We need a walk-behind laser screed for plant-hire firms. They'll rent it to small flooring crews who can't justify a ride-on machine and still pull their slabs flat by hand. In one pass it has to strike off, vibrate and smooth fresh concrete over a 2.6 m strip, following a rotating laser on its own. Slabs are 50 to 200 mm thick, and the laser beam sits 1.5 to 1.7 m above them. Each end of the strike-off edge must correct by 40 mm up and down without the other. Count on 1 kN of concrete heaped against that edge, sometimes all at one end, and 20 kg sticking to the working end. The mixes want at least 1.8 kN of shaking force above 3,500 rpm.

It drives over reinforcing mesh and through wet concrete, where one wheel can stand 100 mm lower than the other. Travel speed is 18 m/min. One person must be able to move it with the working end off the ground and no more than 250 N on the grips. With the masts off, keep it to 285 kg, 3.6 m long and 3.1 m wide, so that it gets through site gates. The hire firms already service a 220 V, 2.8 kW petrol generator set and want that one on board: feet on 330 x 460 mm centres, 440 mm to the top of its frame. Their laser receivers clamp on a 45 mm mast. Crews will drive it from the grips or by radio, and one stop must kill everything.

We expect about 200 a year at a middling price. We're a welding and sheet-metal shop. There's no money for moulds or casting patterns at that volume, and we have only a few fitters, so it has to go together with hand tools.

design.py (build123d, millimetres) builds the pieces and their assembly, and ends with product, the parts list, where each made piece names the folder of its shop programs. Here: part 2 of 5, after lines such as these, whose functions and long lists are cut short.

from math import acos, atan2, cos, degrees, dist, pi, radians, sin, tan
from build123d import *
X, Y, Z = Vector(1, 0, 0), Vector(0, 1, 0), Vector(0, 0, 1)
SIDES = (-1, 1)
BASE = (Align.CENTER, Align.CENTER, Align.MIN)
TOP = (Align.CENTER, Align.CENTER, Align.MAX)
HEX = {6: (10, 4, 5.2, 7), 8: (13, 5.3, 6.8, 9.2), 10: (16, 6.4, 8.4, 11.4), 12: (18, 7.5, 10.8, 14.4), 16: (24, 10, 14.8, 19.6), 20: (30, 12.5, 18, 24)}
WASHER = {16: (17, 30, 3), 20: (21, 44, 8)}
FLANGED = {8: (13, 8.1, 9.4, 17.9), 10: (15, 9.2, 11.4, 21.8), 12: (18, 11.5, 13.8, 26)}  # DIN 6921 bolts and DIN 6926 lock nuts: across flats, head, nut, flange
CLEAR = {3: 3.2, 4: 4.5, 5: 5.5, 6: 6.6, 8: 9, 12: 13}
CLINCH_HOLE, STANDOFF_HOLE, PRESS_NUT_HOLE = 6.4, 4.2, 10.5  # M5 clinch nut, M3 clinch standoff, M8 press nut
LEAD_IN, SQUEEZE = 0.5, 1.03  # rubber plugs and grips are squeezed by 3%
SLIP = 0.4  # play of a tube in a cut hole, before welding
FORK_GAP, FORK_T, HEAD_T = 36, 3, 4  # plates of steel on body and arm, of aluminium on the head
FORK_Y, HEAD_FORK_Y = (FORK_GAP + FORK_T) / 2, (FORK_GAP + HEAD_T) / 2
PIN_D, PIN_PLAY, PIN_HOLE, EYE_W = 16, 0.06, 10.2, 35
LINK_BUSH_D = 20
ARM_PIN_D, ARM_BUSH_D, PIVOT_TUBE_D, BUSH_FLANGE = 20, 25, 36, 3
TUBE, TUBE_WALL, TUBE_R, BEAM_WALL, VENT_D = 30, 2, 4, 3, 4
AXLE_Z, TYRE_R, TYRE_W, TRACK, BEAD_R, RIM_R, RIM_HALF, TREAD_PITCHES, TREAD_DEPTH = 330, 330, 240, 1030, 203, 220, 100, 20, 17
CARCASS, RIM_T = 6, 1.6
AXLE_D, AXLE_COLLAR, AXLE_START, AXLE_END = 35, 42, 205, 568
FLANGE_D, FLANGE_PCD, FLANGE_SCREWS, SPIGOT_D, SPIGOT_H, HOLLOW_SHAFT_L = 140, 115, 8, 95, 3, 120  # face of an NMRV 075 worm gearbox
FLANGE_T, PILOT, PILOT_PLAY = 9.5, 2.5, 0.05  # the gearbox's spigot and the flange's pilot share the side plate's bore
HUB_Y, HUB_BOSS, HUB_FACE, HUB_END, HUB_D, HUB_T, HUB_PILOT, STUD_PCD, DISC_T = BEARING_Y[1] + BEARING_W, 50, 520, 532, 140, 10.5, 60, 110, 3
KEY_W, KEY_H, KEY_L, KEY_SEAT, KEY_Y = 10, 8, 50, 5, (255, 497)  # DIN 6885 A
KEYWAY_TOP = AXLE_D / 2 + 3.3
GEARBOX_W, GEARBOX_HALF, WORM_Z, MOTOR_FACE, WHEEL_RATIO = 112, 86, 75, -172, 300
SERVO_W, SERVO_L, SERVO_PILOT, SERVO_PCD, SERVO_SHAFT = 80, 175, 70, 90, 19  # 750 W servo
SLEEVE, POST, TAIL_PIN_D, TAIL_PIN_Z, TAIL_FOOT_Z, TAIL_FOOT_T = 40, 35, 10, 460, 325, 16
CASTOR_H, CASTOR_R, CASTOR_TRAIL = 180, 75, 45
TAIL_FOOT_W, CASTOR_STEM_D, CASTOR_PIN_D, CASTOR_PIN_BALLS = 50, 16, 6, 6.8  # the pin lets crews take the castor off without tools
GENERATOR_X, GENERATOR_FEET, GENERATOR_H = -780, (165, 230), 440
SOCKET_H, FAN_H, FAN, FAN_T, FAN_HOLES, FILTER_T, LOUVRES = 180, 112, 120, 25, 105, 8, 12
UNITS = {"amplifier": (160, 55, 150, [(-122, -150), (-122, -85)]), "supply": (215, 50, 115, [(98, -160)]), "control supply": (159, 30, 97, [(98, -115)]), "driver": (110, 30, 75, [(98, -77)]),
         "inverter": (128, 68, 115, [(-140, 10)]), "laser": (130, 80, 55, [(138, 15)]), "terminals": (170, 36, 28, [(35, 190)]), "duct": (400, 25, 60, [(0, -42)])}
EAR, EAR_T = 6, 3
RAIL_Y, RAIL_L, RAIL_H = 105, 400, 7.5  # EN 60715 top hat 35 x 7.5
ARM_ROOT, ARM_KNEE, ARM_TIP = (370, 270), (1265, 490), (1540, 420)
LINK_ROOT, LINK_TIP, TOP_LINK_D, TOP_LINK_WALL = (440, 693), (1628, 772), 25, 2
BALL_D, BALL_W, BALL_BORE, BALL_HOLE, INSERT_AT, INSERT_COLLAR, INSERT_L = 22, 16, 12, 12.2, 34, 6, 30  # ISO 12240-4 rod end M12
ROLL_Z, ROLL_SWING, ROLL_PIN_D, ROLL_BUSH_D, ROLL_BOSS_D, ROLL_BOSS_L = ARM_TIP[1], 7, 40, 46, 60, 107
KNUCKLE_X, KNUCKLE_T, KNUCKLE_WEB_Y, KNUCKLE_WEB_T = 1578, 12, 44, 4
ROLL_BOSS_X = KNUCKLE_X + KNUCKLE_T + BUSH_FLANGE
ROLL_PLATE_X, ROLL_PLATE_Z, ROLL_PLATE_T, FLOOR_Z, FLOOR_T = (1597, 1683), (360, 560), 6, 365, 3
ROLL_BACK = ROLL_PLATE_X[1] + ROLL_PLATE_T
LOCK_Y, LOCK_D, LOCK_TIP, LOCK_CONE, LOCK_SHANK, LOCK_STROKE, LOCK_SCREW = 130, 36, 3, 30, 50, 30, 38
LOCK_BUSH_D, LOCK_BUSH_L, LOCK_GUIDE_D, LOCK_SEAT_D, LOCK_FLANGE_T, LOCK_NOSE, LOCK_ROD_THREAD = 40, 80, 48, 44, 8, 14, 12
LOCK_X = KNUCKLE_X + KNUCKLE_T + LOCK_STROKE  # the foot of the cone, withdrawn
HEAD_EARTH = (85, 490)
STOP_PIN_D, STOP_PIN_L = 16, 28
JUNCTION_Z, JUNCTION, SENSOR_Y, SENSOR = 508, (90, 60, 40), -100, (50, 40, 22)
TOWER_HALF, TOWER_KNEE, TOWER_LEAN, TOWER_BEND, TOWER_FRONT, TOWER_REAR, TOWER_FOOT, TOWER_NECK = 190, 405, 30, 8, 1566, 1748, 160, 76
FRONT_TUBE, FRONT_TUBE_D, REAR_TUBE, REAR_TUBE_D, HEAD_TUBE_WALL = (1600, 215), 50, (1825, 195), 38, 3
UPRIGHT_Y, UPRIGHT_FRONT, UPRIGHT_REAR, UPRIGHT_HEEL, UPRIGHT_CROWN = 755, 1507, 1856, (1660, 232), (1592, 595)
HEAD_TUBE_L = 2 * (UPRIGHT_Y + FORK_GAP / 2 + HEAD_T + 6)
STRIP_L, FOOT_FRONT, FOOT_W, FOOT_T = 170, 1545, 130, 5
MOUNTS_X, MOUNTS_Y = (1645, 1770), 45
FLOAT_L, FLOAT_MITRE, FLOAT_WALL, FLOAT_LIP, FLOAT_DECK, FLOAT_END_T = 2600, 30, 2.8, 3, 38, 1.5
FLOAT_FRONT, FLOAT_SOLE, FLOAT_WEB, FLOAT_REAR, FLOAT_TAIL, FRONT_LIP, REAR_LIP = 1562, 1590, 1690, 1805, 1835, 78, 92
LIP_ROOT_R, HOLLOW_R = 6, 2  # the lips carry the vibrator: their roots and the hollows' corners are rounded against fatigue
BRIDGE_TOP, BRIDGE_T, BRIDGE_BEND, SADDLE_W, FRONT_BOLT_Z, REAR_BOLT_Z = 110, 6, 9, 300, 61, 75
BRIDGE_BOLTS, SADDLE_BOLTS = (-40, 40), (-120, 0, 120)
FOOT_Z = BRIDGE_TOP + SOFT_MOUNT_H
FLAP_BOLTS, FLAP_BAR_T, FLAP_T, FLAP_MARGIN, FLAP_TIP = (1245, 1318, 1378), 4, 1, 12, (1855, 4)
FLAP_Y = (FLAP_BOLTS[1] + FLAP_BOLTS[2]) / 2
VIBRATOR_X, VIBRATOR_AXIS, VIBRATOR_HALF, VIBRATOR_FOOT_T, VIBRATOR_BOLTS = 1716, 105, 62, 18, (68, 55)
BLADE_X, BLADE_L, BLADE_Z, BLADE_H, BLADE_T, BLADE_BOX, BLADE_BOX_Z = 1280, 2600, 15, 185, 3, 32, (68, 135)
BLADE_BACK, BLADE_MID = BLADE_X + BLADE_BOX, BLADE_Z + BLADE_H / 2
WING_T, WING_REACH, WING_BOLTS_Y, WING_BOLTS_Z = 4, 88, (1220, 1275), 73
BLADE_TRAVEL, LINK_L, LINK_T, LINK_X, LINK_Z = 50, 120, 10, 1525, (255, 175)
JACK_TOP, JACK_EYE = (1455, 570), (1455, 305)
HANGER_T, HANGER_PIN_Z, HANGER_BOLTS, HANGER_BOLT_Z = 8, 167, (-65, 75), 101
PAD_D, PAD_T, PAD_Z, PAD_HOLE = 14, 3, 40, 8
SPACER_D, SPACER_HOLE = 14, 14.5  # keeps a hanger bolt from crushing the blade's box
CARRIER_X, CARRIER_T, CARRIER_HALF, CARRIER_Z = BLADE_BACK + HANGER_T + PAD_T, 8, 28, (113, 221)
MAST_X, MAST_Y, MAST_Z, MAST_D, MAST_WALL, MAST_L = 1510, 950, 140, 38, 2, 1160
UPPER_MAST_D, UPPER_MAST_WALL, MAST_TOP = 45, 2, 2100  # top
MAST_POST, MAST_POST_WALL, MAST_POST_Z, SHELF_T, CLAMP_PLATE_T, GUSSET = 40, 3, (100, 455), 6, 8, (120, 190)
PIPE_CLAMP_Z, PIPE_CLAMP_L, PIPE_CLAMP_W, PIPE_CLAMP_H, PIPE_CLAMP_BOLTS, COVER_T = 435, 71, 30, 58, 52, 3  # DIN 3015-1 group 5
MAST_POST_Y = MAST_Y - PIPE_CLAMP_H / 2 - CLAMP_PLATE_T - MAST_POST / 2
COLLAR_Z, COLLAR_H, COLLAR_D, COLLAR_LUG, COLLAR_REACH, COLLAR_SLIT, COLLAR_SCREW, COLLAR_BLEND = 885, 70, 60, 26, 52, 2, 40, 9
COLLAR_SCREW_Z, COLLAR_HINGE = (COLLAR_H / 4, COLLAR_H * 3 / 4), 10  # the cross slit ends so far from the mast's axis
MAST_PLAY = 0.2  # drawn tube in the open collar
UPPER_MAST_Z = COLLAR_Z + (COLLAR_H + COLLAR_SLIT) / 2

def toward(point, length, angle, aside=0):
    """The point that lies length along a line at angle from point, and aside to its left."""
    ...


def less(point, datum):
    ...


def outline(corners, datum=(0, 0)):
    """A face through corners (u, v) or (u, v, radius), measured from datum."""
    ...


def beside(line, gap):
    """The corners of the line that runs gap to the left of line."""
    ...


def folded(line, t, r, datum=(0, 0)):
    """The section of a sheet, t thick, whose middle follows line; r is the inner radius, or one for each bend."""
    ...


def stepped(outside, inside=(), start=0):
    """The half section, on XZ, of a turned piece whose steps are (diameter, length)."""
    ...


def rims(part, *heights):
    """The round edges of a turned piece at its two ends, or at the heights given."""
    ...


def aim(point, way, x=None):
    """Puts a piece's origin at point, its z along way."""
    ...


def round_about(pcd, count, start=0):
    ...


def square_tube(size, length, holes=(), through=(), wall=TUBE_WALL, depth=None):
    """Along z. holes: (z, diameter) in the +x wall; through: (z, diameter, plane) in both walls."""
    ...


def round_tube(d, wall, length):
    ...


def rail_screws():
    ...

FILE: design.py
def make_ball_spacer():
    """The bolt clamps ball and spacers between the fork's plates; the neck lets the rod end tilt."""
    length = (FORK_GAP - BALL_W) / 2
    with BuildPart() as spacer:
        revolve(stepped([(16, 4), (22, length - 4)], [(BALL_HOLE, length)]), Axis.Z)
        chamfer(rims(spacer.part), 0.3)
    return spacer.part


# ================================================================ knuckle
def make_knuckle_plate():
    waist, ear, tail = KNUCKLE_WEB_Y + 10, LOCK_SEAT_D / 2 + 9, STOP_PIN_D / 2 + 9
    half = [(-LOCK_Y - tail, tail, tail - 1), (-LOCK_Y + 30, tail, 20), (-waist, 38, 18), (waist, 38, 18), (LOCK_Y + ear, ear - 1, ear - 3)]
    with BuildPart() as plate:
        with BuildSketch():
            add(outline(half + [(u, -v, r) for u, v, r in half[::-1]]))
            for y, d in ((0, ROLL_PIN_D), (-LOCK_Y, STOP_PIN_D), (LOCK_Y, LOCK_SEAT_D)):
                with Locations((y, 0)):
                    Circle((d + SLIP) / 2, mode=Mode.SUBTRACT)
        extrude(amount=KNUCKLE_T)
    return plate.part


def make_lock_seat():
    """The cone's mouth lies at the top."""
    mouth, outside = LOCK_D / 2, LOCK_SEAT_D / 2
    with BuildPart() as seat:
        revolve(Plane.XZ * outline([(mouth - KNUCKLE_T * tan(radians(LOCK_CONE)), 0), (outside, 0), (outside, KNUCKLE_T), (mouth, KNUCKLE_T)]), Axis.Z)
        chamfer([rim for rim in rims(seat.part) if rim.radius > mouth + 1], LEAD_IN)
    return seat.part


def make_lock_bolt():
    """z = 0 at the foot of the cone, which points down."""
    shank, slope = (LOCK_D - PIN_PLAY) / 2, tan(radians(LOCK_CONE))
    tip = -(LOCK_D - LOCK_TIP) / 2 / slope
    with BuildPart() as bolt:
        revolve(Plane.XZ * outline([(0, tip), (LOCK_TIP / 2, tip), (shank, 0), (shank, LOCK_SHANK), (0, LOCK_SHANK)]), Axis.Z)
        chamfer(rims(bolt.part, LOCK_SHANK), 1)
        with Locations((0, 0, LOCK_SHANK)):
            Cylinder(8 / 2, LOCK_ROD_THREAD + 4, align=TOP, mode=Mode.SUBTRACT)  # M8
            Cylinder(6.7 / 2, LOCK_ROD_THREAD + 8, align=TOP, mode=Mode.SUBTRACT)
    return bolt.part


def make_lock_guide():
    """Ends half way through the rear roll plate, so that its weld lies under the face that the actuator sits on."""
    length = ROLL_BACK - ROLL_PLATE_T / 2 - ROLL_BOSS_X
    with BuildPart() as guide:
        revolve(stepped([(LOCK_GUIDE_D, length)], [(LOCK_BUSH_D, length)]), Axis.Z)
        chamfer(rims(guide.part), LEAD_IN)
    return guide.part


def make_stop_pin():
    with BuildPart() as pin:
        revolve(stepped([(STOP_PIN_D, STOP_PIN_L)]), Axis.Z)
        chamfer(rims(pin.part), 1)
    return pin.part


def make_knuckle_web():
    reach = KNUCKLE_X - ARM_TIP[0]
    with BuildPart() as web:
        with BuildSketch():
            add(outline([(reach, -30), (reach, 30), (-30, 30, 29), (-30, -30, 29)]))
            Circle((PIVOT_TUBE_D + SLIP) / 2, mode=Mode.SUBTRACT)
        extrude(amount=KNUCKLE_WEB_T / 2, both=True)
    return web.part


# ================================================================ head frame
def tower_line():
    """The middle of a tower plate, as (y, z) on the left side."""
    y = TOWER_HALF - HEAD_T / 2
    return [(y, TOWER_FOOT), (y, TOWER_KNEE), (HEAD_FORK_Y, TOWER_KNEE + (y - HEAD_FORK_Y) / tan(radians(TOWER_LEAN))), (HEAD_FORK_Y, LINK_TIP[1] + TOWER_NECK / 2)]


def make_left_tower():
    """One leg of the A-shaped tower, with two bends; about the front cross tube, on the machine's middle plane."""
    foot, knee, neck, crown = [less(p, (0, FRONT_TUBE[1])) for p in tower_line()]
    run = (TOWER_BEND + HEAD_T / 2) * tan(radians(TOWER_LEAN / 2))
    way, slant = 90 + TOWER_LEAN, dist(knee, neck) - 2 * run
    low, high = (TOWER_FRONT, TOWER_REAR), (LINK_TIP[0] - TOWER_NECK / 2, LINK_TIP[0] + TOWER_NECK / 2)
    knee_z, neck_z, crown_z = TOWER_KNEE - run, neck[1] + FRONT_TUBE[1] + run, crown[1] + FRONT_TUBE[1]
    with BuildPart() as plate:
        with BuildSketch(Plane.XZ.offset(-foot[0])):
            add(outline([(low[0], knee_z - 1), (low[0], TOWER_FOOT, 20), (UPRIGHT_REAR, TOWER_FOOT + 5, 28), (UPRIGHT_REAR, 226, 28), (low[1], 240, 55), (low[1], knee_z - 1)], FRONT_TUBE))
            Circle((FRONT_TUBE_D + SLIP) / 2, mode=Mode.SUBTRACT)
            with Locations(less(REAR_TUBE, FRONT_TUBE)):
                Circle((REAR_TUBE_D + SLIP) / 2, mode=Mode.SUBTRACT)
        extrude(amount=HEAD_T / 2, both=True)
        for (front, rear), bend in ((low, [toward(knee, -run - 1, 90), knee, toward(knee, run + 1, way)]), (high, [toward(neck, -run - 1, way), neck, toward(neck, run + 1, 90)])):
            extrude(Plane.YZ.offset(front - FRONT_TUBE[0]) * folded(bend, HEAD_T, TOWER_BEND), rear - front)
        with BuildSketch(Plane(origin=(0, *toward(knee, run, way)), x_dir=X, z_dir=X.cross(Vector(0, *toward((0, 0), 1, way))))):
            add(outline([(low[0], 1), (low[1], 1), (high[1], slant - 1), (high[0], slant - 1)], (FRONT_TUBE[0], 0)))
        extrude(amount=HEAD_T / 2, both=True)
        with BuildSketch(Plane.XZ.offset(-neck[0])):
            add(outline([(high[0], neck_z + 1), (high[1], neck_z + 1), (high[1], crown_z, TOWER_NECK / 2), (high[0], crown_z, TOWER_NECK / 2)], FRONT_TUBE))
            with Locations(less(LINK_TIP, FRONT_TUBE)):
                Circle(BALL_HOLE / 2, mode=Mode.SUBTRACT)
        extrude(amount=HEAD_T / 2, both=True)
    return plate.part


def make_right_tower():
    with BuildPart() as plate:
        add(mirror(make_left_tower(), Plane.XZ, mode=Mode.PRIVATE))
    return plate.part


def roll_plate_blank():
    """What both plates across the tower share; about the roll axis."""
    (y, _, _), (_, knee, _) = beside(tower_line(), HEAD_T / 2)[:2]
    top = y - (ROLL_PLATE_Z[1] - knee) * tan(radians(TOWER_LEAN))
    half = [(y, ROLL_PLATE_Z[0], 0), (y, knee, TOWER_BEND + 2), (top, ROLL_PLATE_Z[1], 0)]
    with BuildSketch() as blank:
        add(outline(half + [(-u, v, r) for u, v, r in half[::-1]], (0, ROLL_Z)))
        Circle((ROLL_BOSS_D + SLIP) / 2, mode=Mode.SUBTRACT)
        with Locations((LOCK_Y, 0)):
            Circle((LOCK_GUIDE_D + SLIP) / 2, mode=Mode.SUBTRACT)
    return blank.sketch


def make_front_roll_plate():
    with BuildPart() as plate:
        with BuildSketch():
            add(roll_plate_blank())
            with BuildLine(mode=Mode.PRIVATE) as swing:
                CenterArc((0, 0), LOCK_Y, 180 - ROLL_SWING + 0.2, 2 * ROLL_SWING - 0.4)
            SlotArc(swing.line.edge(), STOP_PIN_D + 1, mode=Mode.SUBTRACT)  # its ends stop the roll
            with Locations((0, 88)):
                SlotOverall(170, 64, mode=Mode.SUBTRACT)
        extrude(amount=ROLL_PLATE_T)
    return plate.part


def box_screws():
    """Junction box and tilt sensor on the rear roll plate, as (y, z)."""
    return [(y + s * (size[0] / 2 + EAR), z) for y, z, size in ((0, JUNCTION_Z, JUNCTION), (SENSOR_Y, ROLL_Z, SENSOR)) for s in SIDES]


def make_rear_roll_plate():
    with BuildPart() as plate:
        with BuildSketch():
            add(roll_plate_blank())
            with Locations(*[(LOCK_Y, s * LOCK_SCREW) for s in SIDES]):
                Circle(CLINCH_HOLE / 2, mode=Mode.SUBTRACT)
            with Locations(less(HEAD_EARTH, (0, ROLL_Z))):
                Circle(CLEAR[6] / 2, mode=Mode.SUBTRACT)
            with Locations(*[less(p, (0, ROLL_Z)) for p in box_screws()]):
                Circle(4 / 2, mode=Mode.SUBTRACT)  # M4
        extrude(amount=ROLL_PLATE_T)
    return plate.part


def make_tower_floor():
    """Closes the box of roll plates and legs against racking; water and grit leave by its holes."""
    with BuildPart() as floor:
        with BuildSketch():
            Rectangle(ROLL_PLATE_X[1] - ROLL_PLATE_X[0] - ROLL_PLATE_T, 2 * (TOWER_HALF - HEAD_T))
            with GridLocations(0, 90, 1, 4):
                Circle(16, mode=Mode.SUBTRACT)
        extrude(amount=FLOOR_T)
    return floor.part


def make_roll_boss():
    with BuildPart() as boss:
        revolve(stepped([(ROLL_BOSS_D, ROLL_BOSS_L)], [(ROLL_BUSH_D, ROLL_BOSS_L)]), Axis.Z)
        chamfer(rims(boss.part), LEAD_IN)
        with Locations(aim((0, 0, ROLL_BOSS_L / 2), X)):
            Cylinder(6 / 2, ROLL_BOSS_D, align=BASE, mode=Mode.SUBTRACT)  # M6 for a grease nipple
    return boss.part


def make_front_tube():
    return round_tube(FRONT_TUBE_D, HEAD_TUBE_WALL, HEAD_TUBE_L)


def make_rear_tube():
    return round_tube(REAR_TUBE_D, HEAD_TUBE_WALL, HEAD_TUBE_L)


def make_upright():
    """Two of these make a fork for a blade actuator and its links; about the front cross tube."""
    sole, nose, chin = FOOT_Z + FOOT_T, JACK_TOP[0] - 18, JACK_TOP[1] - 18
    with BuildPart() as plate:
        with BuildSketch():
            add(outline([(UPRIGHT_FRONT, sole, 8), (UPRIGHT_REAR, sole, 8), (UPRIGHT_REAR, 226, 30), (*UPRIGHT_HEEL, 75), (*UPRIGHT_CROWN, 30), (nose, UPRIGHT_CROWN[1] - 5, 18), (nose, chin, 18),
                         (UPRIGHT_FRONT, chin, 20)], FRONT_TUBE))
            Circle((FRONT_TUBE_D + SLIP) / 2, mode=Mode.SUBTRACT)
            with Locations(less(REAR_TUBE, FRONT_TUBE)):
                Circle((REAR_TUBE_D + SLIP) / 2, mode=Mode.SUBTRACT)
            with Locations(*[less(p, FRONT_TUBE) for p in (JACK_TOP, (LINK_X, LINK_Z[0]), (LINK_X, LINK_Z[1]))]):
                Circle(PIN_HOLE / 2, mode=Mode.SUBTRACT)
        extrude(amount=HEAD_T / 2, both=True)
    return plate.part


def make_upright_strip():
    with BuildPart() as strip:
        with BuildSketch():
            Rectangle(STRIP_L, FORK_GAP)
        extrude(amount=-HEAD_T)
    return strip.part


def make_foot():
    with BuildPart() as foot:
        with BuildSketch():
            add(outline([(x, y, 12) for x, y in ((FOOT_FRONT, -FOOT_W / 2), (UPRIGHT_REAR, -FOOT_W / 2), (UPRIGHT_REAR, FOOT_W / 2), (FOOT_FRONT, FOOT_W / 2))], (FLOAT_WEB, 0)))
            with Locations(*[(x - FLOAT_WEB, s * MOUNTS_Y) for x in MOUNTS_X for s in SIDES]):
                Circle(CLEAR[8] / 2, mode=Mode.SUBTRACT)
        extrude(amount=FOOT_T)
    return foot.part


# ================================================================ float, about the foot of its middle web
def float_section():
    """The outline of the extrusion and its two hollows."""
    w, lip, nose = FLOAT_WALL, FLOAT_LIP, FLOAT_DECK - 2
    outer = [(FLOAT_SOLE, 0), (FLOAT_TAIL, 0), (FLOAT_TAIL, w), (FLOAT_REAR, w), (FLOAT_REAR, REAR_LIP), (FLOAT_REAR - lip, REAR_LIP), (FLOAT_REAR - lip, FLOAT_DECK, LIP_ROOT_R),
             (FLOAT_FRONT + lip, FLOAT_DECK, LIP_ROOT_R), (FLOAT_FRONT + lip, FRONT_LIP), (FLOAT_FRONT, FRONT_LIP), (FLOAT_FRONT, nose)]
    front = [(FLOAT_SOLE + w / 2, w), (FLOAT_WEB - w / 2, w), (FLOAT_WEB - w / 2, FLOAT_DECK - w), (FLOAT_FRONT + 2 * w, FLOAT_DECK - w)]
    rear = [(FLOAT_WEB + w / 2, w), (FLOAT_REAR - lip, w), (FLOAT_REAR - lip, FLOAT_DECK - w), (FLOAT_WEB + w / 2, FLOAT_DECK - w)]
    hollows = [[(*p, HOLLOW_R) for p in ring] for ring in (front, rear)]
    return [[less(p, (FLOAT_WEB, 0)) for p in ring] for ring in (outer, *hollows)]


def lip_bolts():
    return [s * UPRIGHT_Y + y for s in SIDES for y in BRIDGE_BOLTS] + list(SADDLE_BOLTS)


def make_float():
    outer, *hollows = float_section()
    flare = 2 * REAR_LIP * tan(radians(FLOAT_MITRE))
    with BuildPart() as beam:
        with BuildSketch():
            add(outline(outer))
            for hollow in hollows:
                add(outline(hollow), mode=Mode.SUBTRACT)
        extrude(amount=FLOAT_L / 2 + flare, both=True)
        ends = outline([(0, -FLOAT_L / 2), (2 * REAR_LIP, -FLOAT_L / 2 - flare), (2 * REAR_LIP, FLOAT_L / 2 + flare), (0, FLOAT_L / 2)])
        extrude(Plane.YZ * ends, 200, both=True, mode=Mode.INTERSECT)
        with Locations(*[aim((x - FLOAT_WEB, z, y), X) for x, z in ((FLOAT_FRONT, FRONT_BOLT_Z), (FLOAT_REAR, REAR_BOLT_Z)) for y in lip_bolts()]):
            Cylinder(PRESS_NUT_HOLE / 2, 4 * FLOAT_LIP, mode=Mode.SUBTRACT)
        with Locations(*[aim((FLOAT_REAR - FLOAT_WEB, REAR_BOLT_Z, s * y), X) for s in SIDES for y in FLAP_BOLTS[:2]]):
            Cylinder(CLEAR[8] / 2, 4 * FLOAT_LIP, mode=Mode.SUBTRACT)
    return beam.part


def make_float_end():
    stretch = 1 / cos(radians(FLOAT_MITRE))
    with BuildPart() as cap:
        extrude(outline([(FLOAT_SOLE - 1, 1), (FLOAT_REAR, 1), (FLOAT_REAR, 66 * stretch, 3), (FLOAT_FRONT, 66 * stretch, 3), (FLOAT_FRONT, (FLOAT_DECK - 2) * stretch, 3)], (FLOAT_WEB, 0)), FLOAT_END_T / 2, both=True)
    return cap.part


def bridging(width, bolts, holes):
    """A channel that lies over both lips of the float."""
    front, rear, top = FLOAT_FRONT - BRIDGE_T / 2, FLOAT_REAR + BRIDGE_T / 2, BRIDGE_TOP - BRIDGE_T / 2
    with BuildPart() as channel:
        extrude(Plane.XZ * folded([(front, FRONT_BOLT_Z - 15), (front, top), (rear, top), (rear, REAR_BOLT_Z - 15)], BRIDGE_T, BRIDGE_BEND, (FLOAT_WEB, 0)), width / 2, both=True)
        with Locations(*[aim((x - FLOAT_WEB, y, z), X) for x, z in ((front, FRONT_BOLT_Z), (rear, REAR_BOLT_Z)) for y in bolts], *[Pos(x - FLOAT_WEB, y, top) for x, y in holes]):
            Cylinder(CLEAR[8] / 2, 2 * BRIDGE_T, mode=Mode.SUBTRACT)
    return channel.part


def make_bridge():
    return bridging(FOOT_W, BRIDGE_BOLTS, [(x, s * MOUNTS_Y) for x in MOUNTS_X for s in SIDES])


def vibrator_bolts():
    return [(VIBRATOR_X + i * VIBRATOR_BOLTS[0], j * VIBRATOR_BOLTS[1]) for i in SIDES for j in SIDES]


def make_saddle():
    return bridging(SADDLE_W, SADDLE_BOLTS, vibrator_bolts())


def make_flap_bar():
    start, end = FLAP_BOLTS[0] - FLAP_MARGIN - FLAP_Y, FLAP_BOLTS[2] + FLAP_MARGIN - FLAP_Y
    with BuildPart() as bar:
        with BuildSketch():
            add(outline([(start, -15, 4), (end, -15, 4), (end, 15, 4), (start, 15, 4)]))
            with Locations(*[(y - FLAP_Y, 0) for y in FLAP_BOLTS]):
                Circle(CLEAR[8] / 2, mode=Mode.SUBTRACT)
        extrude(amount=FLAP_BAR_T / 2, both=True)
    return bar.part


def make_flap():
    """Wipes out the ridge that the float's end leaves; about the middle of its bolts."""
    x, half = FLOAT_REAR + FLAP_BAR_T + FLAP_T / 2, FLAP_BOLTS[2] - FLAP_Y
    with BuildPart() as flap:
        extrude(Plane.XZ * folded([(x, REAR_BOLT_Z + 15), (x, 22), FLAP_TIP], FLAP_T, 30, (x, REAR_BOLT_Z)), half + FLAP_MARGIN, both=True)
        with Locations(*[aim((0, s * half, 0), X) for s in SIDES]):
            Cylinder(CLEAR[8] / 2, 2 * FLAP_T, mode=Mode.SUBTRACT)
        fillet([e for e in flap.edges().filter_by(GeomType.LINE) if abs(e.length - FLAP_T) < 1e-3 and e.center().X > FLAP_TIP[0] - x - 1], 12)
    return flap.part


# ================================================================ blade, about its cutting edge
def blade_section():
    (low, high), w = [z - BLADE_Z for z in BLADE_BOX_Z], 2
    outer = [(0, 0), (BLADE_T, 0), (BLADE_T, low), (BLADE_BOX, low), (BLADE_BOX, high), (BLADE_T, high), (BLADE_T, BLADE_H), (0, BLADE_H)]
    return outer, [(BLADE_T, low + w), (BLADE_BOX - w, low + w), (BLADE_BOX - w, high - w), (BLADE_T, high - w)]


def wing_bolts():
    return [(s * y, BLADE_MID + k * WING_BOLTS_Z) for s in SIDES for y in WING_BOLTS_Y for k in SIDES]


def hanger_bolts():
    return [(s * (UPRIGHT_Y + u), HANGER_BOLT_Z) for s in SIDES for u in HANGER_BOLTS]


def make_blade():
    outer, hollow = blade_section()
    with BuildPart() as blade:
        with BuildSketch():
            add(outline(outer))
            add(outline(hollow), mode=Mode.SUBTRACT)
        extrude(amount=BLADE_L / 2, both=True)
        with Locations(*[aim((0, z - BLADE_Z, y), X) for y, z in wing_bolts() + hanger_bolts()]):
            Cylinder(CLEAR[8] / 2, BLADE_BOX, align=BASE, mode=Mode.SUBTRACT)
        with Locations(*[aim((BLADE_T, z - BLADE_Z, y), X) for y, z in hanger_bolts()]):
            Cylinder(SPACER_HOLE / 2, BLADE_BOX, align=BASE, mode=Mode.SUBTRACT)
    return blade.part


def make_blade_spacer():
    with BuildPart() as spacer:
        revolve(stepped([(SPACER_D, BLADE_BOX - BLADE_T)], [(CLEAR[8], BLADE_BOX - BLADE_T)]), Axis.Z)
        chamfer(rims(spacer.part), LEAD_IN)
    return spacer.part


def make_wing():
    """Turns the concrete inward at 45 degrees; about the blade's end, at half its height."""
    x = -WING_T / 2
    with BuildPart() as wing:
        extrude(folded([(x, WING_BOLTS_Y[0] - 20 - BLADE_L / 2), (x, 1), (x - WING_REACH, 1 + WING_REACH)], WING_T, 4), BLADE_H / 2, both=True)
        with Locations(*[aim((x, y - BLADE_L / 2, k * WING_BOLTS_Z), X) for y in WING_BOLTS_Y for k in SIDES]):
            Cylinder(CLEAR[8] / 2, 2 * WING_T, mode=Mode.SUBTRACT)
    return wing.part


def hanging(slot):
    """Bolted behind the blade; hangs on a carrier's pin and carries the mast bracket. About the pin, u outward."""
    low, high, out = BLADE_BOX_Z[0] + 4, CARRIER_Z[1], MAST_POST_Y - UPRIGHT_Y + 27
    with BuildPart() as plate:
        with BuildSketch():
            add(outline([(HANGER_BOLTS[0] - 16, low, 8), (out, low, 8), (out, 148, 8), (24, high, 12), (-24, high, 12), (HANGER_BOLTS[0] - 16, 115, 12)], (0, HANGER_PIN_Z)))
            if slot:
                SlotCenterToCenter(slot, PIN_D + SLIP, mode=Mode.SUBTRACT)
            else:
                Circle((PIN_D + SLIP) / 2, mode=Mode.SUBTRACT)
            with Locations(*[(u, HANGER_BOLT_Z - HANGER_PIN_Z) for u in HANGER_BOLTS]):
                Circle(CLEAR[8] / 2, mode=Mode.SUBTRACT)
        extrude(amount=HANGER_T / 2, both=True)
    return plate.part


def make_hanger():
    return hanging(0)


def make_slotted_hanger():
    return hanging(8)


def make_carrier_face():
    with BuildPart() as plate:
        with BuildSketch():
            add(outline([(s * CARRIER_HALF, z, 6) for s in SIDES for z in CARRIER_Z[::s]], (0, HANGER_PIN_Z)))
            Circle(PIN_HOLE / 2, mode=Mode.SUBTRACT)
            with GridLocations(0, 2 * PAD_Z, 1, 2):
                Circle(PAD_HOLE / 2, mode=Mode.SUBTRACT)
        extrude(amount=CARRIER_T)
    return plate.part


def make_carrier_cheek():
    """About the actuator's lower pin."""
    front, x, ear = CARRIER_X + CARRIER_T, LINK_X - LINK_L, 17
    with BuildPart() as plate:
        with BuildSketch():
            add(outline([(front, CARRIER_Z[0] + 8), (x + 20, LINK_Z[1] - 22, 18), (x + 20, LINK_Z[0] + 8, 20), (JACK_EYE[0] + ear, JACK_EYE[1] - 10, 16), (JACK_EYE[0] + ear, JACK_EYE[1] + ear, 16),
                         (x + 15, JACK_EYE[1] + ear, 25), (front, CARRIER_Z[1] - 8)], JACK_EYE))
            with Locations((0, 0), *[less((x, z), JACK_EYE) for z in LINK_Z]):
                Circle(PIN_HOLE / 2, mode=Mode.SUBTRACT)
        extrude(amount=HEAD_T / 2, both=True)
    return plate.part


def make_link():
    with BuildPart() as link:
        with BuildSketch():
            with Locations((-LINK_L / 2, 0)):
                Rectangle(LINK_L, 20)
            with Locations((0, 0), (-LINK_L, 0)):
                Circle(17)
                Circle(LINK_BUSH_D / 2, mode=Mode.SUBTRACT)
        extrude(amount=LINK_T / 2, both=True)
    return link.part


# ================================================================ masts
def make_mast_arm():
    length = MAST_X - MAST_POST / 2 - BLADE_BACK - HANGER_T
    return square_tube(MAST_POST, length, [(length / 2, VENT_D)], wall=MAST_POST_WALL)


def make_mast_post():
    return square_tube(MAST_POST, MAST_POST_Z[1] - MAST_POST_Z[0], wall=MAST_POST_WALL)


def make_mast_gusset():
    """About the corner between the mast's arm and its post."""
    long, high = GUSSET
    with BuildPart() as gusset:
        extrude(outline([(-8, 0), (0, 8), (0, high), (-10, high, 3), (-long, 10, 3), (-long, 0)]), HEAD_T / 2, both=True)
    return gusset.part


def make_mast_shelf():
    """About the mast; the post lies toward -y."""
    reach = MAST_Y - MAST_POST_Y - MAST_POST / 2
    with BuildPart() as shelf:
        with BuildSketch():
            add(outline([(-25, -reach, 2), (25, -reach, 2), (25, 25, 25), (-25, 25, 25)]))
            Circle((20 + SLIP) / 2, mode=Mode.SUBTRACT)
        extrude(amount=-SHELF_T)
    return shelf.part


def make_mast_spigot():
    with BuildPart() as spigot:
        revolve(stepped([(20, SHELF_T + 3), (MAST_D - 2 * MAST_WALL - SLIP, 22)], start=-SHELF_T - 3), Axis.Z)
        chamfer(rims(spigot.part), 1)
    return spigot.part


def make_clamp_plate():
    with BuildPart() as plate:
        with BuildSketch():
            RectangleRounded(PIPE_CLAMP_L + 3, PIPE_CLAMP_W, 3)
            with GridLocations(PIPE_CLAMP_BOLTS, 0, 2, 1):
                Circle(6 / 2, mode=Mode.SUBTRACT)  # M6
        extrude(amount=CLAMP_PLATE_T)
    return plate.part


def make_lower_mast():
    return round_tube(MAST_D, MAST_WALL, MAST_L)


def make_upper_mast():
    return round_tube(UPPER_MAST_D, UPPER_MAST_WALL, MAST_TOP - UPPER_MAST_Z)


def collar_outline():
    with BuildSketch() as shape:
        Circle(COLLAR_D / 2)
        Rectangle(COLLAR_LUG, COLLAR_REACH, align=(Align.CENTER, Align.MIN))
        fillet(shape.vertices().group_by(Axis.Y)[-2], COLLAR_BLEND)
        fillet(shape.vertices().group_by(Axis.Y)[-1], 4)
    return shape.sketch


def make_mast_collar():
    """Two slit clamps in one: the upper grips the upper mast for good, the lower is set by a lever."""
    with BuildPart() as collar:
        extrude(collar_outline(), COLLAR_H)
        with Locations((0, 0, COLLAR_H)):
            CounterBoreHole((MAST_D + MAST_PLAY) / 2, (UPPER_MAST_D + MAST_PLAY) / 2, COLLAR_Z + COLLAR_H - UPPER_MAST_Z)
        Box(COLLAR_SLIT, COLLAR_REACH, COLLAR_H, align=(Align.CENTER, Align.MIN, Align.MIN), mode=Mode.SUBTRACT)
        with Locations((0, COLLAR_HINGE, COLLAR_H / 2)):
            Box(COLLAR_D, COLLAR_REACH, COLLAR_SLIT, align=(Align.CENTER, Align.MIN, Align.CENTER), mode=Mode.SUBTRACT)
        with Locations(*[aim((0, COLLAR_SCREW, z), X) for z in COLLAR_SCREW_Z]):
            Cylinder(CLEAR[6] / 2, COLLAR_LUG, align=BASE, mode=Mode.SUBTRACT)
            Cylinder(6 / 2, COLLAR_LUG, align=TOP, mode=Mode.SUBTRACT)  # M6
    return collar.part


# ================================================================ bought: fasteners
def make_hex_bolt(d, length):
    flats, head = HEX[d][:2]
    with BuildPart() as bolt:
        with BuildSketch():
            RegularPolygon(flats / 2, 6, major_radius=False)
        extrude(amount=head)
        Cylinder(d / 2, length, align=TOP)
    return bolt.part


def make_nut(d, flats, height, collar=0):
    with BuildPart() as nut:
        with BuildSketch():
            RegularPolygon(flats / 2, 6, major_radius=False)
        extrude(amount=height)
        if collar:
            Cylinder(0.45 * flats, collar, align=BASE)
        Cylinder(d / 2, 4 * height, mode=Mode.SUBTRACT)
    return nut.part


def make_lock_nut(d):
    return make_nut(d, HEX[d][0], *HEX[d][2:])


def make_flange_bolt(d, length):
    flats, head, _, flange = FLANGED[d]
    with BuildPart() as bolt:
        with BuildSketch():
            RegularPolygon(flats / 2, 6, major_radius=False)
        extrude(amount=head)
        revolve(stepped([(d, length), (flange, 0.2 * d)], start=-length), Axis.Z)
    return bolt.part


def make_flange_nut(d):
    flats, _, height, flange = FLANGED[d]
    with BuildPart() as nut:
        add(make_nut(d, flats, 0.75 * height, height))
        revolve(stepped([(flange, 0.2 * d)], [(d, 0.2 * d)]), Axis.Z)
    return nut.part


def make_screw(d, length, head_d, head_h, crown):
    """Cap, button and pan head screws; crown rounds the head."""
    with BuildPart() as screw:
        revolve(Plane.XZ * outline([(0, -length), (d / 2, -length), (d / 2, 0), (head_d / 2, 0), (head_d / 2, head_h, crown), (0, head_h)]), Axis.Z)
        with BuildSketch(Plane.XY.offset(head_h)):
            RegularPolygon(0.36 * d, 6)
        extrude(amount=-head_h / 2, mode=Mode.SUBTRACT)
    return screw.part


def make_ring(outside, bore=0, start=0):
    """A bought part that is round: its outer steps as (diameter, length), and its bore."""
    with BuildPart() as ring:
        revolve(stepped(outside, [(bore, sum(s[1] for s in outside))], start), Axis.Z)
    return ring.part


def make_mount(d, height, stud):
    return make_ring([(8, stud), (d, height), (8, stud)], start=-stud)


def make_grease_nipple():
    return make_ring([(6, 5.5), (7.5, 3), (4.5, 3), (6.5, 3.5)], start=-5.5)


def make_washer(d):
    return make_ring([WASHER[d][1:]], WASHER[d][0])


def make_key():
    with BuildPart() as key:
        with BuildSketch(Plane.YZ):
            SlotOverall(KEY_L, KEY_W, rotation=90)
        extrude(amount=KEY_H)
    return key.part


def make_square_plug(size, wall):
    with BuildPart() as plug:
        with BuildSketch():
            RectangleRounded(size, size, TUBE_R)
        extrude(amount=3)
        with BuildSketch():
            RectangleRounded((size - 2 * wall) * SQUEEZE, (size - 2 * wall) * SQUEEZE, TUBE_R - wall)
            Rectangle(size - 12, size - 12, mode=Mode.SUBTRACT)
        extrude(amount=-10)
    return plug.part


def make_round_plug(d, wall):
    with BuildPart() as plug:
        revolve(stepped([((d - 2 * wall) * SQUEEZE, 10), (d - 1, 2)], [(d - 2 * wall - 8, 10), (0, 2)], -10), Axis.Z)
    return plug.part


# ================================================================ bought: wheels and their drives
def tyre_room(skin):
    """The section of what lies deeper than skin under the tyre's carcass."""
    crown, wall = TYRE_R - TREAD_DEPTH - skin, TYRE_W / 2 - 9 - skin
    half = [(BEAD_R, RIM_HALF - skin, 0), (RIM_R + 5, RIM_HALF - skin, 0), (256, wall, 0), (crown - 15, wall, 26 - skin), (crown, 35, 0)]
    return Plane.XZ * outline(half + [(r, -z, f) for r, z, f in half[::-1]])


def make_tyre_core():
    with BuildPart() as core:
        revolve(tyre_room(CARCASS), Axis.Z)
    return core.part


def make_tyre():
    """26 x 10-16 mud tyre round its foam core; about its middle plane."""
    def section(grown):
        crown, wall = TYRE_R - TREAD_DEPTH + grown, TYRE_W / 2 - 9 + grown / 2
        half = [(BEAD_R, RIM_HALF, 0), (RIM_R + 2, RIM_HALF, 0), (RIM_R + 8, RIM_HALF + 7, 0), (256, wall, 0), (crown - 16, wall, 26), (crown, 35, 0)]
        return Plane.XZ * outline(half + [(r, -z, f) for r, z, f in half[::-1]])
    blocks = [[(-16, -6), (8, -16), (34, 30), (14, 46), (4, 20)], [(-32, 58), (-8, 50), (6, 84), (6, 125), (-20, 125), (-20, 88)], [(26, 70), (48, 62), (54, 90), (54, 125), (30, 125)],
              [(-46, 26), (-26, 18), (-16, 41), (-38, 49)]]
    with BuildPart() as tread:
        with BuildSketch(Plane.YZ.offset(272)):
            for block in blocks:
                add(outline(block))
        extrude(amount=TYRE_R - 270)
        revolve(section(TREAD_DEPTH), Axis.Z, mode=Mode.INTERSECT)
        revolve(tyre_room(CARCASS / 2), Axis.Z, mode=Mode.SUBTRACT)
    halves = [tread.part, tread.part.mirror(Plane.XY)]
    with BuildPart() as tyre:
        revolve(section(0), Axis.Z)
        revolve(tyre_room(CARCASS), Axis.Z, mode=Mode.SUBTRACT)
        add([halves[k % 2].rotate(Axis.Z, 180 / TREAD_PITCHES * k, transform=True) for k in range(2 * TREAD_PITCHES)], clean=False)
    return tyre.part


def make_rim():
    """Drop-centre steel rim with a dished disc; z points outward from the tyre's middle plane."""
    t, face, well = RIM_T, HUB_FACE - TRACK / 2 + DISC_T / 2, BEAD_R - 24
    half = [(well, 40), (BEAD_R - t / 2, 62), (BEAD_R - t / 2, RIM_HALF + t / 2), (RIM_R - 4, RIM_HALF + t / 2), (RIM_R, RIM_HALF + 11)]
    with BuildPart() as rim:
        revolve(Plane.XZ * folded([(r, -z) for r, z in half[::-1]] + half, t, [3, 0.1, 6, 6, 6, 6, 0.1, 3]), Axis.Z)
        revolve(Plane.XZ * folded([(HUB_PILOT / 2, face), (78, face), (100, face + 14), (well - 20, face - 22), (well, face - 22)], DISC_T, 8), Axis.Z)
        with Locations(*round_about(STUD_PCD, 4, 45)):
            Cylinder(CLEAR[12] / 2, 60, mode=Mode.SUBTRACT)
        with PolarLocations(130, 8):
            Cylinder(17, 80, mode=Mode.SUBTRACT)
    return rim.part


def make_gearbox():
    """NMRV 075 worm gearbox with a planetary stage before it, alike on both faces; about the axle, the motor toward -x."""
    with BuildPart() as case:
        with BuildSketch(Plane.XZ):
            RectangleRounded(2 * GEARBOX_HALF, 2 * GEARBOX_HALF, 24)
        extrude(amount=GEARBOX_W / 2 - 8, both=True)
        Cylinder(FLANGE_D / 2, GEARBOX_W, rotation=(90, 0, 0))
        Cylinder((SPIGOT_D - PILOT_PLAY) / 2, GEARBOX_W + 2 * SPIGOT_H, rotation=(90, 0, 0))
        with Locations(aim((MOTOR_FACE, 0, WORM_Z), X)):
            Box(SERVO_W, SERVO_W, 14, align=BASE)
            Cylinder(37, GEARBOX_HALF - MOTOR_FACE + 6, align=BASE)
            Cylinder(SERVO_PILOT / 2 + 0.02, 4, align=BASE, mode=Mode.SUBTRACT)
            Cylinder(17.5, 46, align=BASE, mode=Mode.SUBTRACT)
            Cylinder(11.1, GEARBOX_HALF - MOTOR_FACE - 4, align=BASE, mode=Mode.SUBTRACT)
            with Locations(*round_about(SERVO_PCD, 4, 45)):
                Cylinder(6 / 2, 14, align=BASE, mode=Mode.SUBTRACT)
        Cylinder(66, 34, rotation=(90, 0, 0), mode=Mode.SUBTRACT)
        Cylinder(25.05, HOLLOW_SHAFT_L, rotation=(90, 0, 0), mode=Mode.SUBTRACT)
        with Locations(*[aim(Y * s * GEARBOX_W / 2, Y * s, X) for s in SIDES]):
            with Locations(*round_about(FLANGE_PCD, FLANGE_SCREWS)):
                Cylinder(8 / 2, 20, align=TOP, mode=Mode.SUBTRACT)
    return case.part


def make_worm_wheel():
    sleeve = HOLLOW_SHAFT_L / 2
    with BuildPart() as wheel:
        revolve(stepped([(50, sleeve - 16.9), (64, 1.9), (2 * (WORM_Z - 11.5), 30), (64, 1.9), (50, sleeve - 16.9)], [(AXLE_D, 2 * sleeve)], -sleeve), Axis.Z)
        Box(KEYWAY_TOP, KEY_W, 2 * sleeve, align=(Align.MIN, Align.CENTER, Align.CENTER), mode=Mode.SUBTRACT)
    return wheel.part


def make_worm():
    """The gearbox's input, with the keyed hub for the motor's shaft; z runs inward from the motor's face."""
    with BuildPart() as worm:
        revolve(stepped([(34, 42.8), (22, GEARBOX_HALF - MOTOR_FACE - 50)], start=3.1), Axis.Z)
        Cylinder(SERVO_SHAFT / 2, 36, align=BASE, mode=Mode.SUBTRACT)
        Box(12.3, 6, 36, align=(Align.MIN, Align.CENTER, Align.MIN), mode=Mode.SUBTRACT)
    return worm.part


def make_servo_stator():
    """z = 0 on the flange's face; the rooms behind the rotor hold brake and encoder."""
    with BuildPart() as case:
        with BuildSketch():
            RectangleRounded(SERVO_W, SERVO_W, 5)
        extrude(amount=-SERVO_L)
        with Locations((0, 0, -8)), Locations(*round_about(SERVO_PCD + 10, 4, 45)):
            Box(21, 21, SERVO_L, align=TOP, mode=Mode.SUBTRACT)
        Cylinder(SERVO_PILOT / 2, 3, align=BASE)
        with Locations(*round_about(SERVO_PCD, 4, 45)):
            Cylinder(CLEAR[6] / 2, 20, mode=Mode.SUBTRACT)
        with Locations(*[(s * 18, 0, -SERVO_L) for s in SIDES]):
            Cylinder(10, 18, align=TOP)  # plugs for power with brake, and encoder
        revolve(stepped([(40, 12), (12.1, 12), (58, 8), (20.1, 22), (45, 90), (20.1, 24)], start=-165), Axis.Z, mode=Mode.SUBTRACT)
    return case.part


def make_servo_rotor():
    """Encoder disc, brake disc, magnets and keyed shaft."""
    with BuildPart() as rotor:
        revolve(stepped([(36, 3), (12, 21), (56, 6), (20, 24), (44, 88), (20, 25), (SERVO_SHAFT, 31)], start=-164), Axis.Z)
        with Locations((0, 0, 8)):
            Box(12, 6, 25, align=(Align.MIN, Align.CENTER, Align.MIN))
    return rotor.part


def make_castor_stem():
    """z = 0 on the collar, under the tail foot; the hole across the plain stem lets the pin's balls pass."""
    with BuildPart() as stem:
        revolve(stepped([(30, 4), (16, 10), (64, 8), (CASTOR_STEM_D, 22)], start=-22), Axis.Z)
        with Locations(aim((0, 0, TAIL_FOOT_T / 2), X)):
            Cylinder((CASTOR_PIN_BALLS + 0.1) / 2, 2 * CASTOR_STEM_D, mode=Mode.SUBTRACT)
    return stem.part


def make_castor_fork():
    drop = CASTOR_H - CASTOR_R
    with BuildPart() as fork:
        with Locations((0, 0, -8.2)):
            Cylinder(38, 14, align=TOP)
        for s in SIDES:
            extrude(Plane.XZ.offset(s * 24) * outline([(-28, -12), (28, -12), (CASTOR_TRAIL + 22, -drop - 14, 12), (CASTOR_TRAIL - 14, -drop - 14, 12)]), 2, both=True)
        with Locations(aim((CASTOR_TRAIL, 0, -drop), Y)):
            Cylinder(6, 60)
        revolve(stepped([(30.2, 4.4), (16.2, 9.8)], start=-22.2), Axis.Z, mode=Mode.SUBTRACT)
    return fork.part


def make_castor_wheel():
    with BuildPart() as wheel:
        half = [(6.05, 21.5), (18, 21.5), (18, 7), (CASTOR_R - 20, 7), (CASTOR_R - 20, 20), (CASTOR_R, 20, 8)]
        revolve(Plane.XZ * outline(half + [(p[0], -p[1], *p[2:]) for p in half[::-1]]), Axis.Z)
    return wheel.part

# ================================================================ bought: electric cylinders; z runs from the base pin to the rod's eye, the motor lies at +x
def gear_planes(size):
    """Places of idler and motor, the foot of the first gear stage, and the gears' width."""
    return sum(size["gears"][2:]), sum(size["gears"]), size["box"][0] + 4, (size["box"][1] - size["box"][0] - 9) / 2


def make_cylinder_case(size):
    (start, end), (tube, corner, mouth), (motor_d, motor_l) = size["box"], size["tube"], size["motor"]
    idler, motor, _, _ = gear_planes(size)
    with BuildPart() as case:
        Cylinder(size["eye"], EYE_W, rotation=(90, 0, 0))
        Box(1.6 * size["eye"], EYE_W, start, align=BASE)
        with BuildSketch(Plane.XY.offset(start)), Locations((motor / 2, 0)):
            SlotCenterToCenter(motor, 2 * size["half"])
        extrude(amount=end - start)
        with BuildSketch(Plane.XY.offset(end)):
            RectangleRounded(tube, tube, corner)
        extrude(amount=mouth - end)
        with Locations((motor, 0, end)):
            Cylinder(motor_d / 2, motor_l, align=BASE)
        with BuildSketch(Plane.XY.offset(start + 3)), Locations((motor / 2, 0)):
            SlotCenterToCenter(motor, 2 * size["half"] - 6)
        extrude(amount=end - start - 6, mode=Mode.SUBTRACT)
        revolve(stepped([(0.6 * size["screw"] + 0.1, 3), (size["rod"] + 8.4, mouth - end - 10), (size["rod"] + 0.1, 10)], start=end - 3), Axis.Z, mode=Mode.SUBTRACT)
        revolve(Pos(motor, 0) * stepped([(size["gears"][0] + 0.1, 8), (0.6 * motor_d + 1, motor_l - 14)], start=end - 3), Axis((motor, 0, 0), Z), mode=Mode.SUBTRACT)
        with Locations((idler, 0, start)):
            Cylinder(size["gears"][2] / 2, end - start, align=BASE)
        Cylinder(PIN_D / 2, 2 * EYE_W, rotation=(90, 0, 0), mode=Mode.SUBTRACT)
    return case.part


def make_cylinder_rod(size):
    with BuildPart() as rod:
        revolve(stepped([(size["rod"] + 8, 18), (size["rod"], size["length"] - size["nut"] - 18)], start=size["nut"]), Axis.Z)
        Cylinder(size["screw"] / 2 + 0.1, size["length"] - size["eye"] - 6, align=BASE, mode=Mode.SUBTRACT)
        with Locations(aim((0, 0, size["length"]), Y)):
            Cylinder(size["eye"], EYE_W)
            Cylinder(PIN_D / 2, EYE_W, mode=Mode.SUBTRACT)
    return rod.part


def make_cylinder_screw(size):
    _, _, foot, width = gear_planes(size)
    end = size["box"][1] + 0.2
    return make_ring([(2 * size["gears"][3] - 0.4, width), (0.6 * size["screw"], end - foot - 2 * width - 1), (size["screw"], size["tube"][2] - end - 12)], start=foot + width + 1)


def make_cylinder_idler(size):
    _, _, foot, width = gear_planes(size)
    return make_ring([(2 * size["gears"][1] - 0.4, width), (2 * size["gears"][2] - 0.4, width + 1)], size["gears"][2] + 0.1, foot)


def make_cylinder_armature(size):
    _, _, foot, width = gear_planes(size)
    return make_ring([(2 * size["gears"][0] - 0.4, width), (size["gears"][0], size["box"][1] + 5.5 - foot - width), (0.6 * size["motor"][0], size["motor"][1] - 15)], start=foot)


def make_lock_case():
    """Flange, nose, screw housing, motor and gear cover; z = 0 on the flange's face, the motor lies at -x."""
    with BuildPart() as case:
        with BuildSketch():
            RectangleRounded(LOCK_GUIDE_D, 2 * LOCK_SCREW + 14, 10)
        extrude(amount=LOCK_FLANGE_T)
        revolve(stepped([(LOCK_BUSH_D - 0.2, LOCK_NOSE), (34, 48)], start=-LOCK_NOSE), Axis.Z)
        with Locations((-40, 0, 2)):
            Cylinder(17, 46, align=BASE)
        with BuildSketch(Plane.XY.offset(48)), Locations((-20, 0)):
            SlotCenterToCenter(40, 38)
        extrude(amount=12)
        revolve(stepped([(12.1, LOCK_NOSE + 2), (20.4, LOCK_STROKE + 10)], start=-LOCK_NOSE), Axis.Z, mode=Mode.SUBTRACT)
        with GridLocations(0, 2 * LOCK_SCREW, 1, 2):
            Cylinder(CLEAR[5] / 2, LOCK_FLANGE_T, align=BASE, mode=Mode.SUBTRACT)
    return case.part


def make_lock_rod():
    """z = 0 on the shoulder of its thread."""
    return make_ring([(8, LOCK_ROD_THREAD), (12, ROLL_BACK - LOCK_X - LOCK_SHANK + LOCK_STROKE + 2.5), (20, 9)], start=-LOCK_ROD_THREAD)


def make_rod_end():
    """Male M12 rod end; the ball's pin lies along y, the shank along z."""
    with BuildPart() as end:
        Cylinder(16, 12, rotation=(90, 0, 0))
        Cylinder(12 / 2 - 0.5, 22, align=BASE)
        with Locations((0, 0, 20)):
            Cylinder(12 / 2, 34, align=BASE)
        Sphere(BALL_D / 2 + 0.05, rotation=(90, 0, 0), mode=Mode.SUBTRACT)
    return end.part


def make_rod_end_ball():
    with BuildPart() as ball:
        Sphere(BALL_D / 2)
        Box(BALL_D + 2, BALL_D + 2, BALL_W, mode=Mode.INTERSECT)
        Cylinder(BALL_BORE / 2, BALL_D, mode=Mode.SUBTRACT)
    return ball.part


# ================================================================ bought: vibrator, about its shaft, which lies along z; y is up
def make_vibrator_case():
    with BuildPart() as case:
        revolve(stepped([(116, 12), (108, 2 * VIBRATOR_HALF - 24), (116, 12)], start=-VIBRATOR_HALF), Axis.Z)
        with Locations(*[(0, 0, z) for z in (-30, -10, 10, 30)]):
            Cylinder(58, 4)
        with Locations(aim((0, -VIBRATOR_AXIS, 0), Y, X)):
            Box(2 * VIBRATOR_BOLTS[0] + 22, 2 * VIBRATOR_BOLTS[1] + 36, VIBRATOR_FOOT_T, align=BASE)
            Box(84, 96, VIBRATOR_AXIS, align=BASE)
            with GridLocations(2 * VIBRATOR_BOLTS[0], 2 * VIBRATOR_BOLTS[1], 2, 2):
                Cylinder(CLEAR[8] / 2, 2 * VIBRATOR_FOOT_T, mode=Mode.SUBTRACT)
        with BuildSketch(Plane.ZX):
            RectangleRounded(76, 66, 8)
        extrude(amount=86)  # terminal box
        with Locations(aim((33, 72, 0), X)):
            Cylinder(9, 14, align=BASE)
        revolve(stepped([(17.1, 22), (53, 2 * VIBRATOR_HALF - 44), (17.1, 22)], start=-VIBRATOR_HALF), Axis.Z, mode=Mode.SUBTRACT)
    return case.part


def make_vibrator_rotor():
    """At each end a half disc of 5.7 kg mm."""
    with BuildPart() as rotor:
        revolve(stepped([(17, 66), (52, 78), (17, 66)], start=-105), Axis.Z)
        with Locations((0, 0, -88), (0, 0, 88)):
            Cylinder(16, 17)
        with BuildSketch(Plane.XY.offset(-88), Plane.XY.offset(88)):
            Circle(41)
            Rectangle(90, 45, align=(Align.CENTER, Align.MIN), mode=Mode.SUBTRACT)
        extrude(amount=8.5, both=True)
    return rotor.part


def make_vibrator_cover():
    with BuildPart() as cover:
        revolve(Plane.XZ * outline([(50, 0), (57, 0), (57, 3), (51, 3), (51, 76, 14), (0, 76), (0, 75), (50, 75, 13)]), Axis.Z)
        with Locations((0, 0, 3)), PolarLocations(54, 4, 45):
            Cylinder(2.8, 3, align=BASE)
    return cover.part


# ================================================================ bought: generator set, about the middle of its base; the starter looks toward -y
CRANK_Z, SILENCER_Z, TANK_Z = 150, 235, 330


def make_generator_frame():
    with BuildPart() as frame:
        for s in SIDES:
            with BuildLine(Plane.XZ.offset(s * 279)) as hoop:
                FilletPolyline((-204, 13), (204, 13), (204, GENERATOR_H - 11), (-204, GENERATOR_H - 11), radius=36, close=True)
            with BuildSketch(Plane.YZ.shift_origin((0, -s * 279, 13))):
                Circle(11)
            sweep(path=hoop.line)
        with GridLocations(2 * GENERATOR_FEET[0], 0, 2, 1):
            Box(40, 580, 3, align=BASE)
        with GridLocations(0, 260, 1, 2):
            Box(2 * GENERATOR_FEET[0], 50, 30, align=BASE)
        with Locations((0, 0, TANK_Z)), GridLocations(390, 0, 2, 1):
            Box(24, 558, 14, align=TOP)
        with Locations((-204, 0, TANK_Z - 2)):
            Box(20, 540, 100, align=TOP)  # outlet panel
        with Locations(*[aim((-214, y, TANK_Z - 52), -X) for y in (-110, 30, 110)]):
            Cylinder(26, 10, align=BASE)
        with Locations(aim((-224, 110, TANK_Z - 52), X)):
            Cylinder(17, 14, align=BASE, mode=Mode.SUBTRACT)
        with GridLocations(2 * GENERATOR_FEET[0], 2 * GENERATOR_FEET[1], 2, 2):
            Cylinder(CLEAR[8] / 2, 10, mode=Mode.SUBTRACT)
    return frame.part


def make_generator_engine():
    """Crankcase, finned cylinder, alternator and silencer."""
    with BuildPart() as engine:
        with BuildSketch(Plane.XZ.offset(180)), Locations((0, 135)):
            RectangleRounded(190, 210, 40)
        extrude(amount=-140)
        with Locations(aim((0, -40, CRANK_Z), Y)):
            Cylinder(88, 230, align=BASE)
        with Locations((0, 130, 30)):
            Box(90, 44, 50, align=BASE)
        with Locations(aim((0, -110, CRANK_Z), (cos(radians(25)), 0, sin(radians(25))))):
            Cylinder(42, 185, align=BASE)
            with Locations(*[(0, 0, 115 + 12 * k) for k in range(6)]):
                Box(104, 104, 4)
        with Locations(aim((140, -70, SILENCER_Z), Y)):
            Cylinder(16, 300, align=BASE)
        with Locations(aim((170, 235, SILENCER_Z), -X)):
            Cylinder(44, 290, align=BASE)
        with Locations(aim((-70, 235, SILENCER_Z), Y)):
            Cylinder(12, 78, align=BASE)  # blows out through the hood's left opening
    return engine.part


def make_generator_starter():
    """Fan cowl, recoil starter with its handle, and air cleaner."""
    with BuildPart() as cowl:
        with Locations(aim((0, -180, CRANK_Z), -Y, X)):
            Cylinder(115, 50, align=BASE)
            with Locations((0, 0, 50)):
                Cone(92, 78, 36, align=BASE)
            with Locations((0, 0, 86)), PolarLocations(56, 14):
                Box(30, 9, 10, mode=Mode.SUBTRACT)
            with Locations((-74, 68, 58)):
                Box(22, 80, 20, rotation=(0, 0, -45))
        with BuildSketch(Plane.XZ.offset(182)), Locations((128, 225)):
            RectangleRounded(100, 150, 16)
        extrude(amount=74)
    return cowl.part


def make_generator_tank():
    with BuildPart() as tank:
        Box(400, 500, 100, align=BASE)
        fillet(tank.edges().filter_by(Axis.Z), 45)
        fillet(tank.edges().group_by(Axis.Z)[-1], 25)
        with Locations((0, 0, 100)):
            Cylinder(40, 32, align=BASE)
    return tank.part


# ================================================================ bought: switchgear, controls, sensors
def make_unit(length, width, height, ribs=0, screw=4):
    """A case with a screw ear at each end and a row of terminals along its top."""
    with BuildPart() as unit:
        Box(length, width, height, align=BASE)
        Box(length + 4 * EAR, min(width, 30), EAR_T, align=BASE)
        with GridLocations(length + 2 * EAR, 0, 2, 1):
            Cylinder(CLEAR[screw] / 2, 4 * EAR_T, mode=Mode.SUBTRACT)
        if ribs:
            with Locations((0, width / 2, height)), GridLocations(length / (ribs + 1), 0, ribs, 1):
                Box(length / (ribs + 1) - 3, width / 2, 16, mode=Mode.SUBTRACT)
    return unit.part


def make_duct():
    length, width, height, _ = UNITS["duct"]
    with BuildPart() as duct:
        add(make_unit(length, width, height))
        with Locations((0, 0, 2)):
            Box(length, width - 3, height, align=BASE, mode=Mode.SUBTRACT)
        with Locations((0, 0, 14)), GridLocations(20, 0, 19, 1):
            Box(8, width, height, align=BASE, mode=Mode.SUBTRACT)
    return duct.part


def make_rail():
    with BuildPart() as rail:
        half = [(12.5, 1), (12.5, RAIL_H), (17.5, RAIL_H), (17.5, RAIL_H - 1), (13.5, RAIL_H - 1), (13.5, 0)]
        extrude(Plane.YZ * outline(half + [(-u, v) for u, v in half[::-1]]), RAIL_L / 2, both=True)
        with Locations(*[(x, 0) for x, _ in rail_screws()]):
            Cylinder(CLEAR[4] / 2, 4, mode=Mode.SUBTRACT)
    return rail.part


def make_module(width, length, height):
    """A stepped case that clips on the rail; z = 0 on the rail's top."""
    with BuildPart() as module:
        half = [(17.55, 0), (17.55, -1.05), (17, -1.05), (18, -3), (length / 2, -3), (length / 2, 0.65 * height), (22.5, 0.65 * height), (22.5, height)]
        extrude(Plane.YZ * outline(half + [(-u, v) for u, v in half[::-1]]), width / 2, both=True)
    return module.part


def make_fan():
    """Blows along z."""
    with BuildPart() as fan:
        Box(FAN, FAN, FAN_T, align=BASE)
        Cylinder(FAN / 2 - 2, FAN_T, align=BASE, mode=Mode.SUBTRACT)
        Cylinder(21, FAN_T - 3, align=BASE)
        with Locations((0, 0, 12)), PolarLocations(38, 7):
            Box(40, 22, 1.5, rotation=(40, 0, 0))
        with GridLocations(FAN_HOLES, FAN_HOLES, 2, 2):
            Cylinder(4 / 2, FAN_T, align=BASE, mode=Mode.SUBTRACT)
    return fan.part


def make_fan_filter():
    """Louvres, with a pocket for the mat behind them."""
    with BuildPart() as guard:
        with BuildSketch():
            RectangleRounded(FAN + 6, FAN + 6, 5)
            with GridLocations(FAN_HOLES, FAN_HOLES, 2, 2):
                Circle(CLEAR[4] / 2, mode=Mode.SUBTRACT)
        extrude(amount=FILTER_T)
        with Locations((0, 0, FILTER_T)), GridLocations(0, 8, 1, LOUVRES):
            Box(FAN - 26, 5, FILTER_T, mode=Mode.SUBTRACT)
        add(make_filter_mat(), mode=Mode.SUBTRACT)
    return guard.part


def make_filter_mat():
    with BuildPart() as mat:
        Box(FAN - 22, FAN - 22, FILTER_T - 3, align=BASE)
    return mat.part
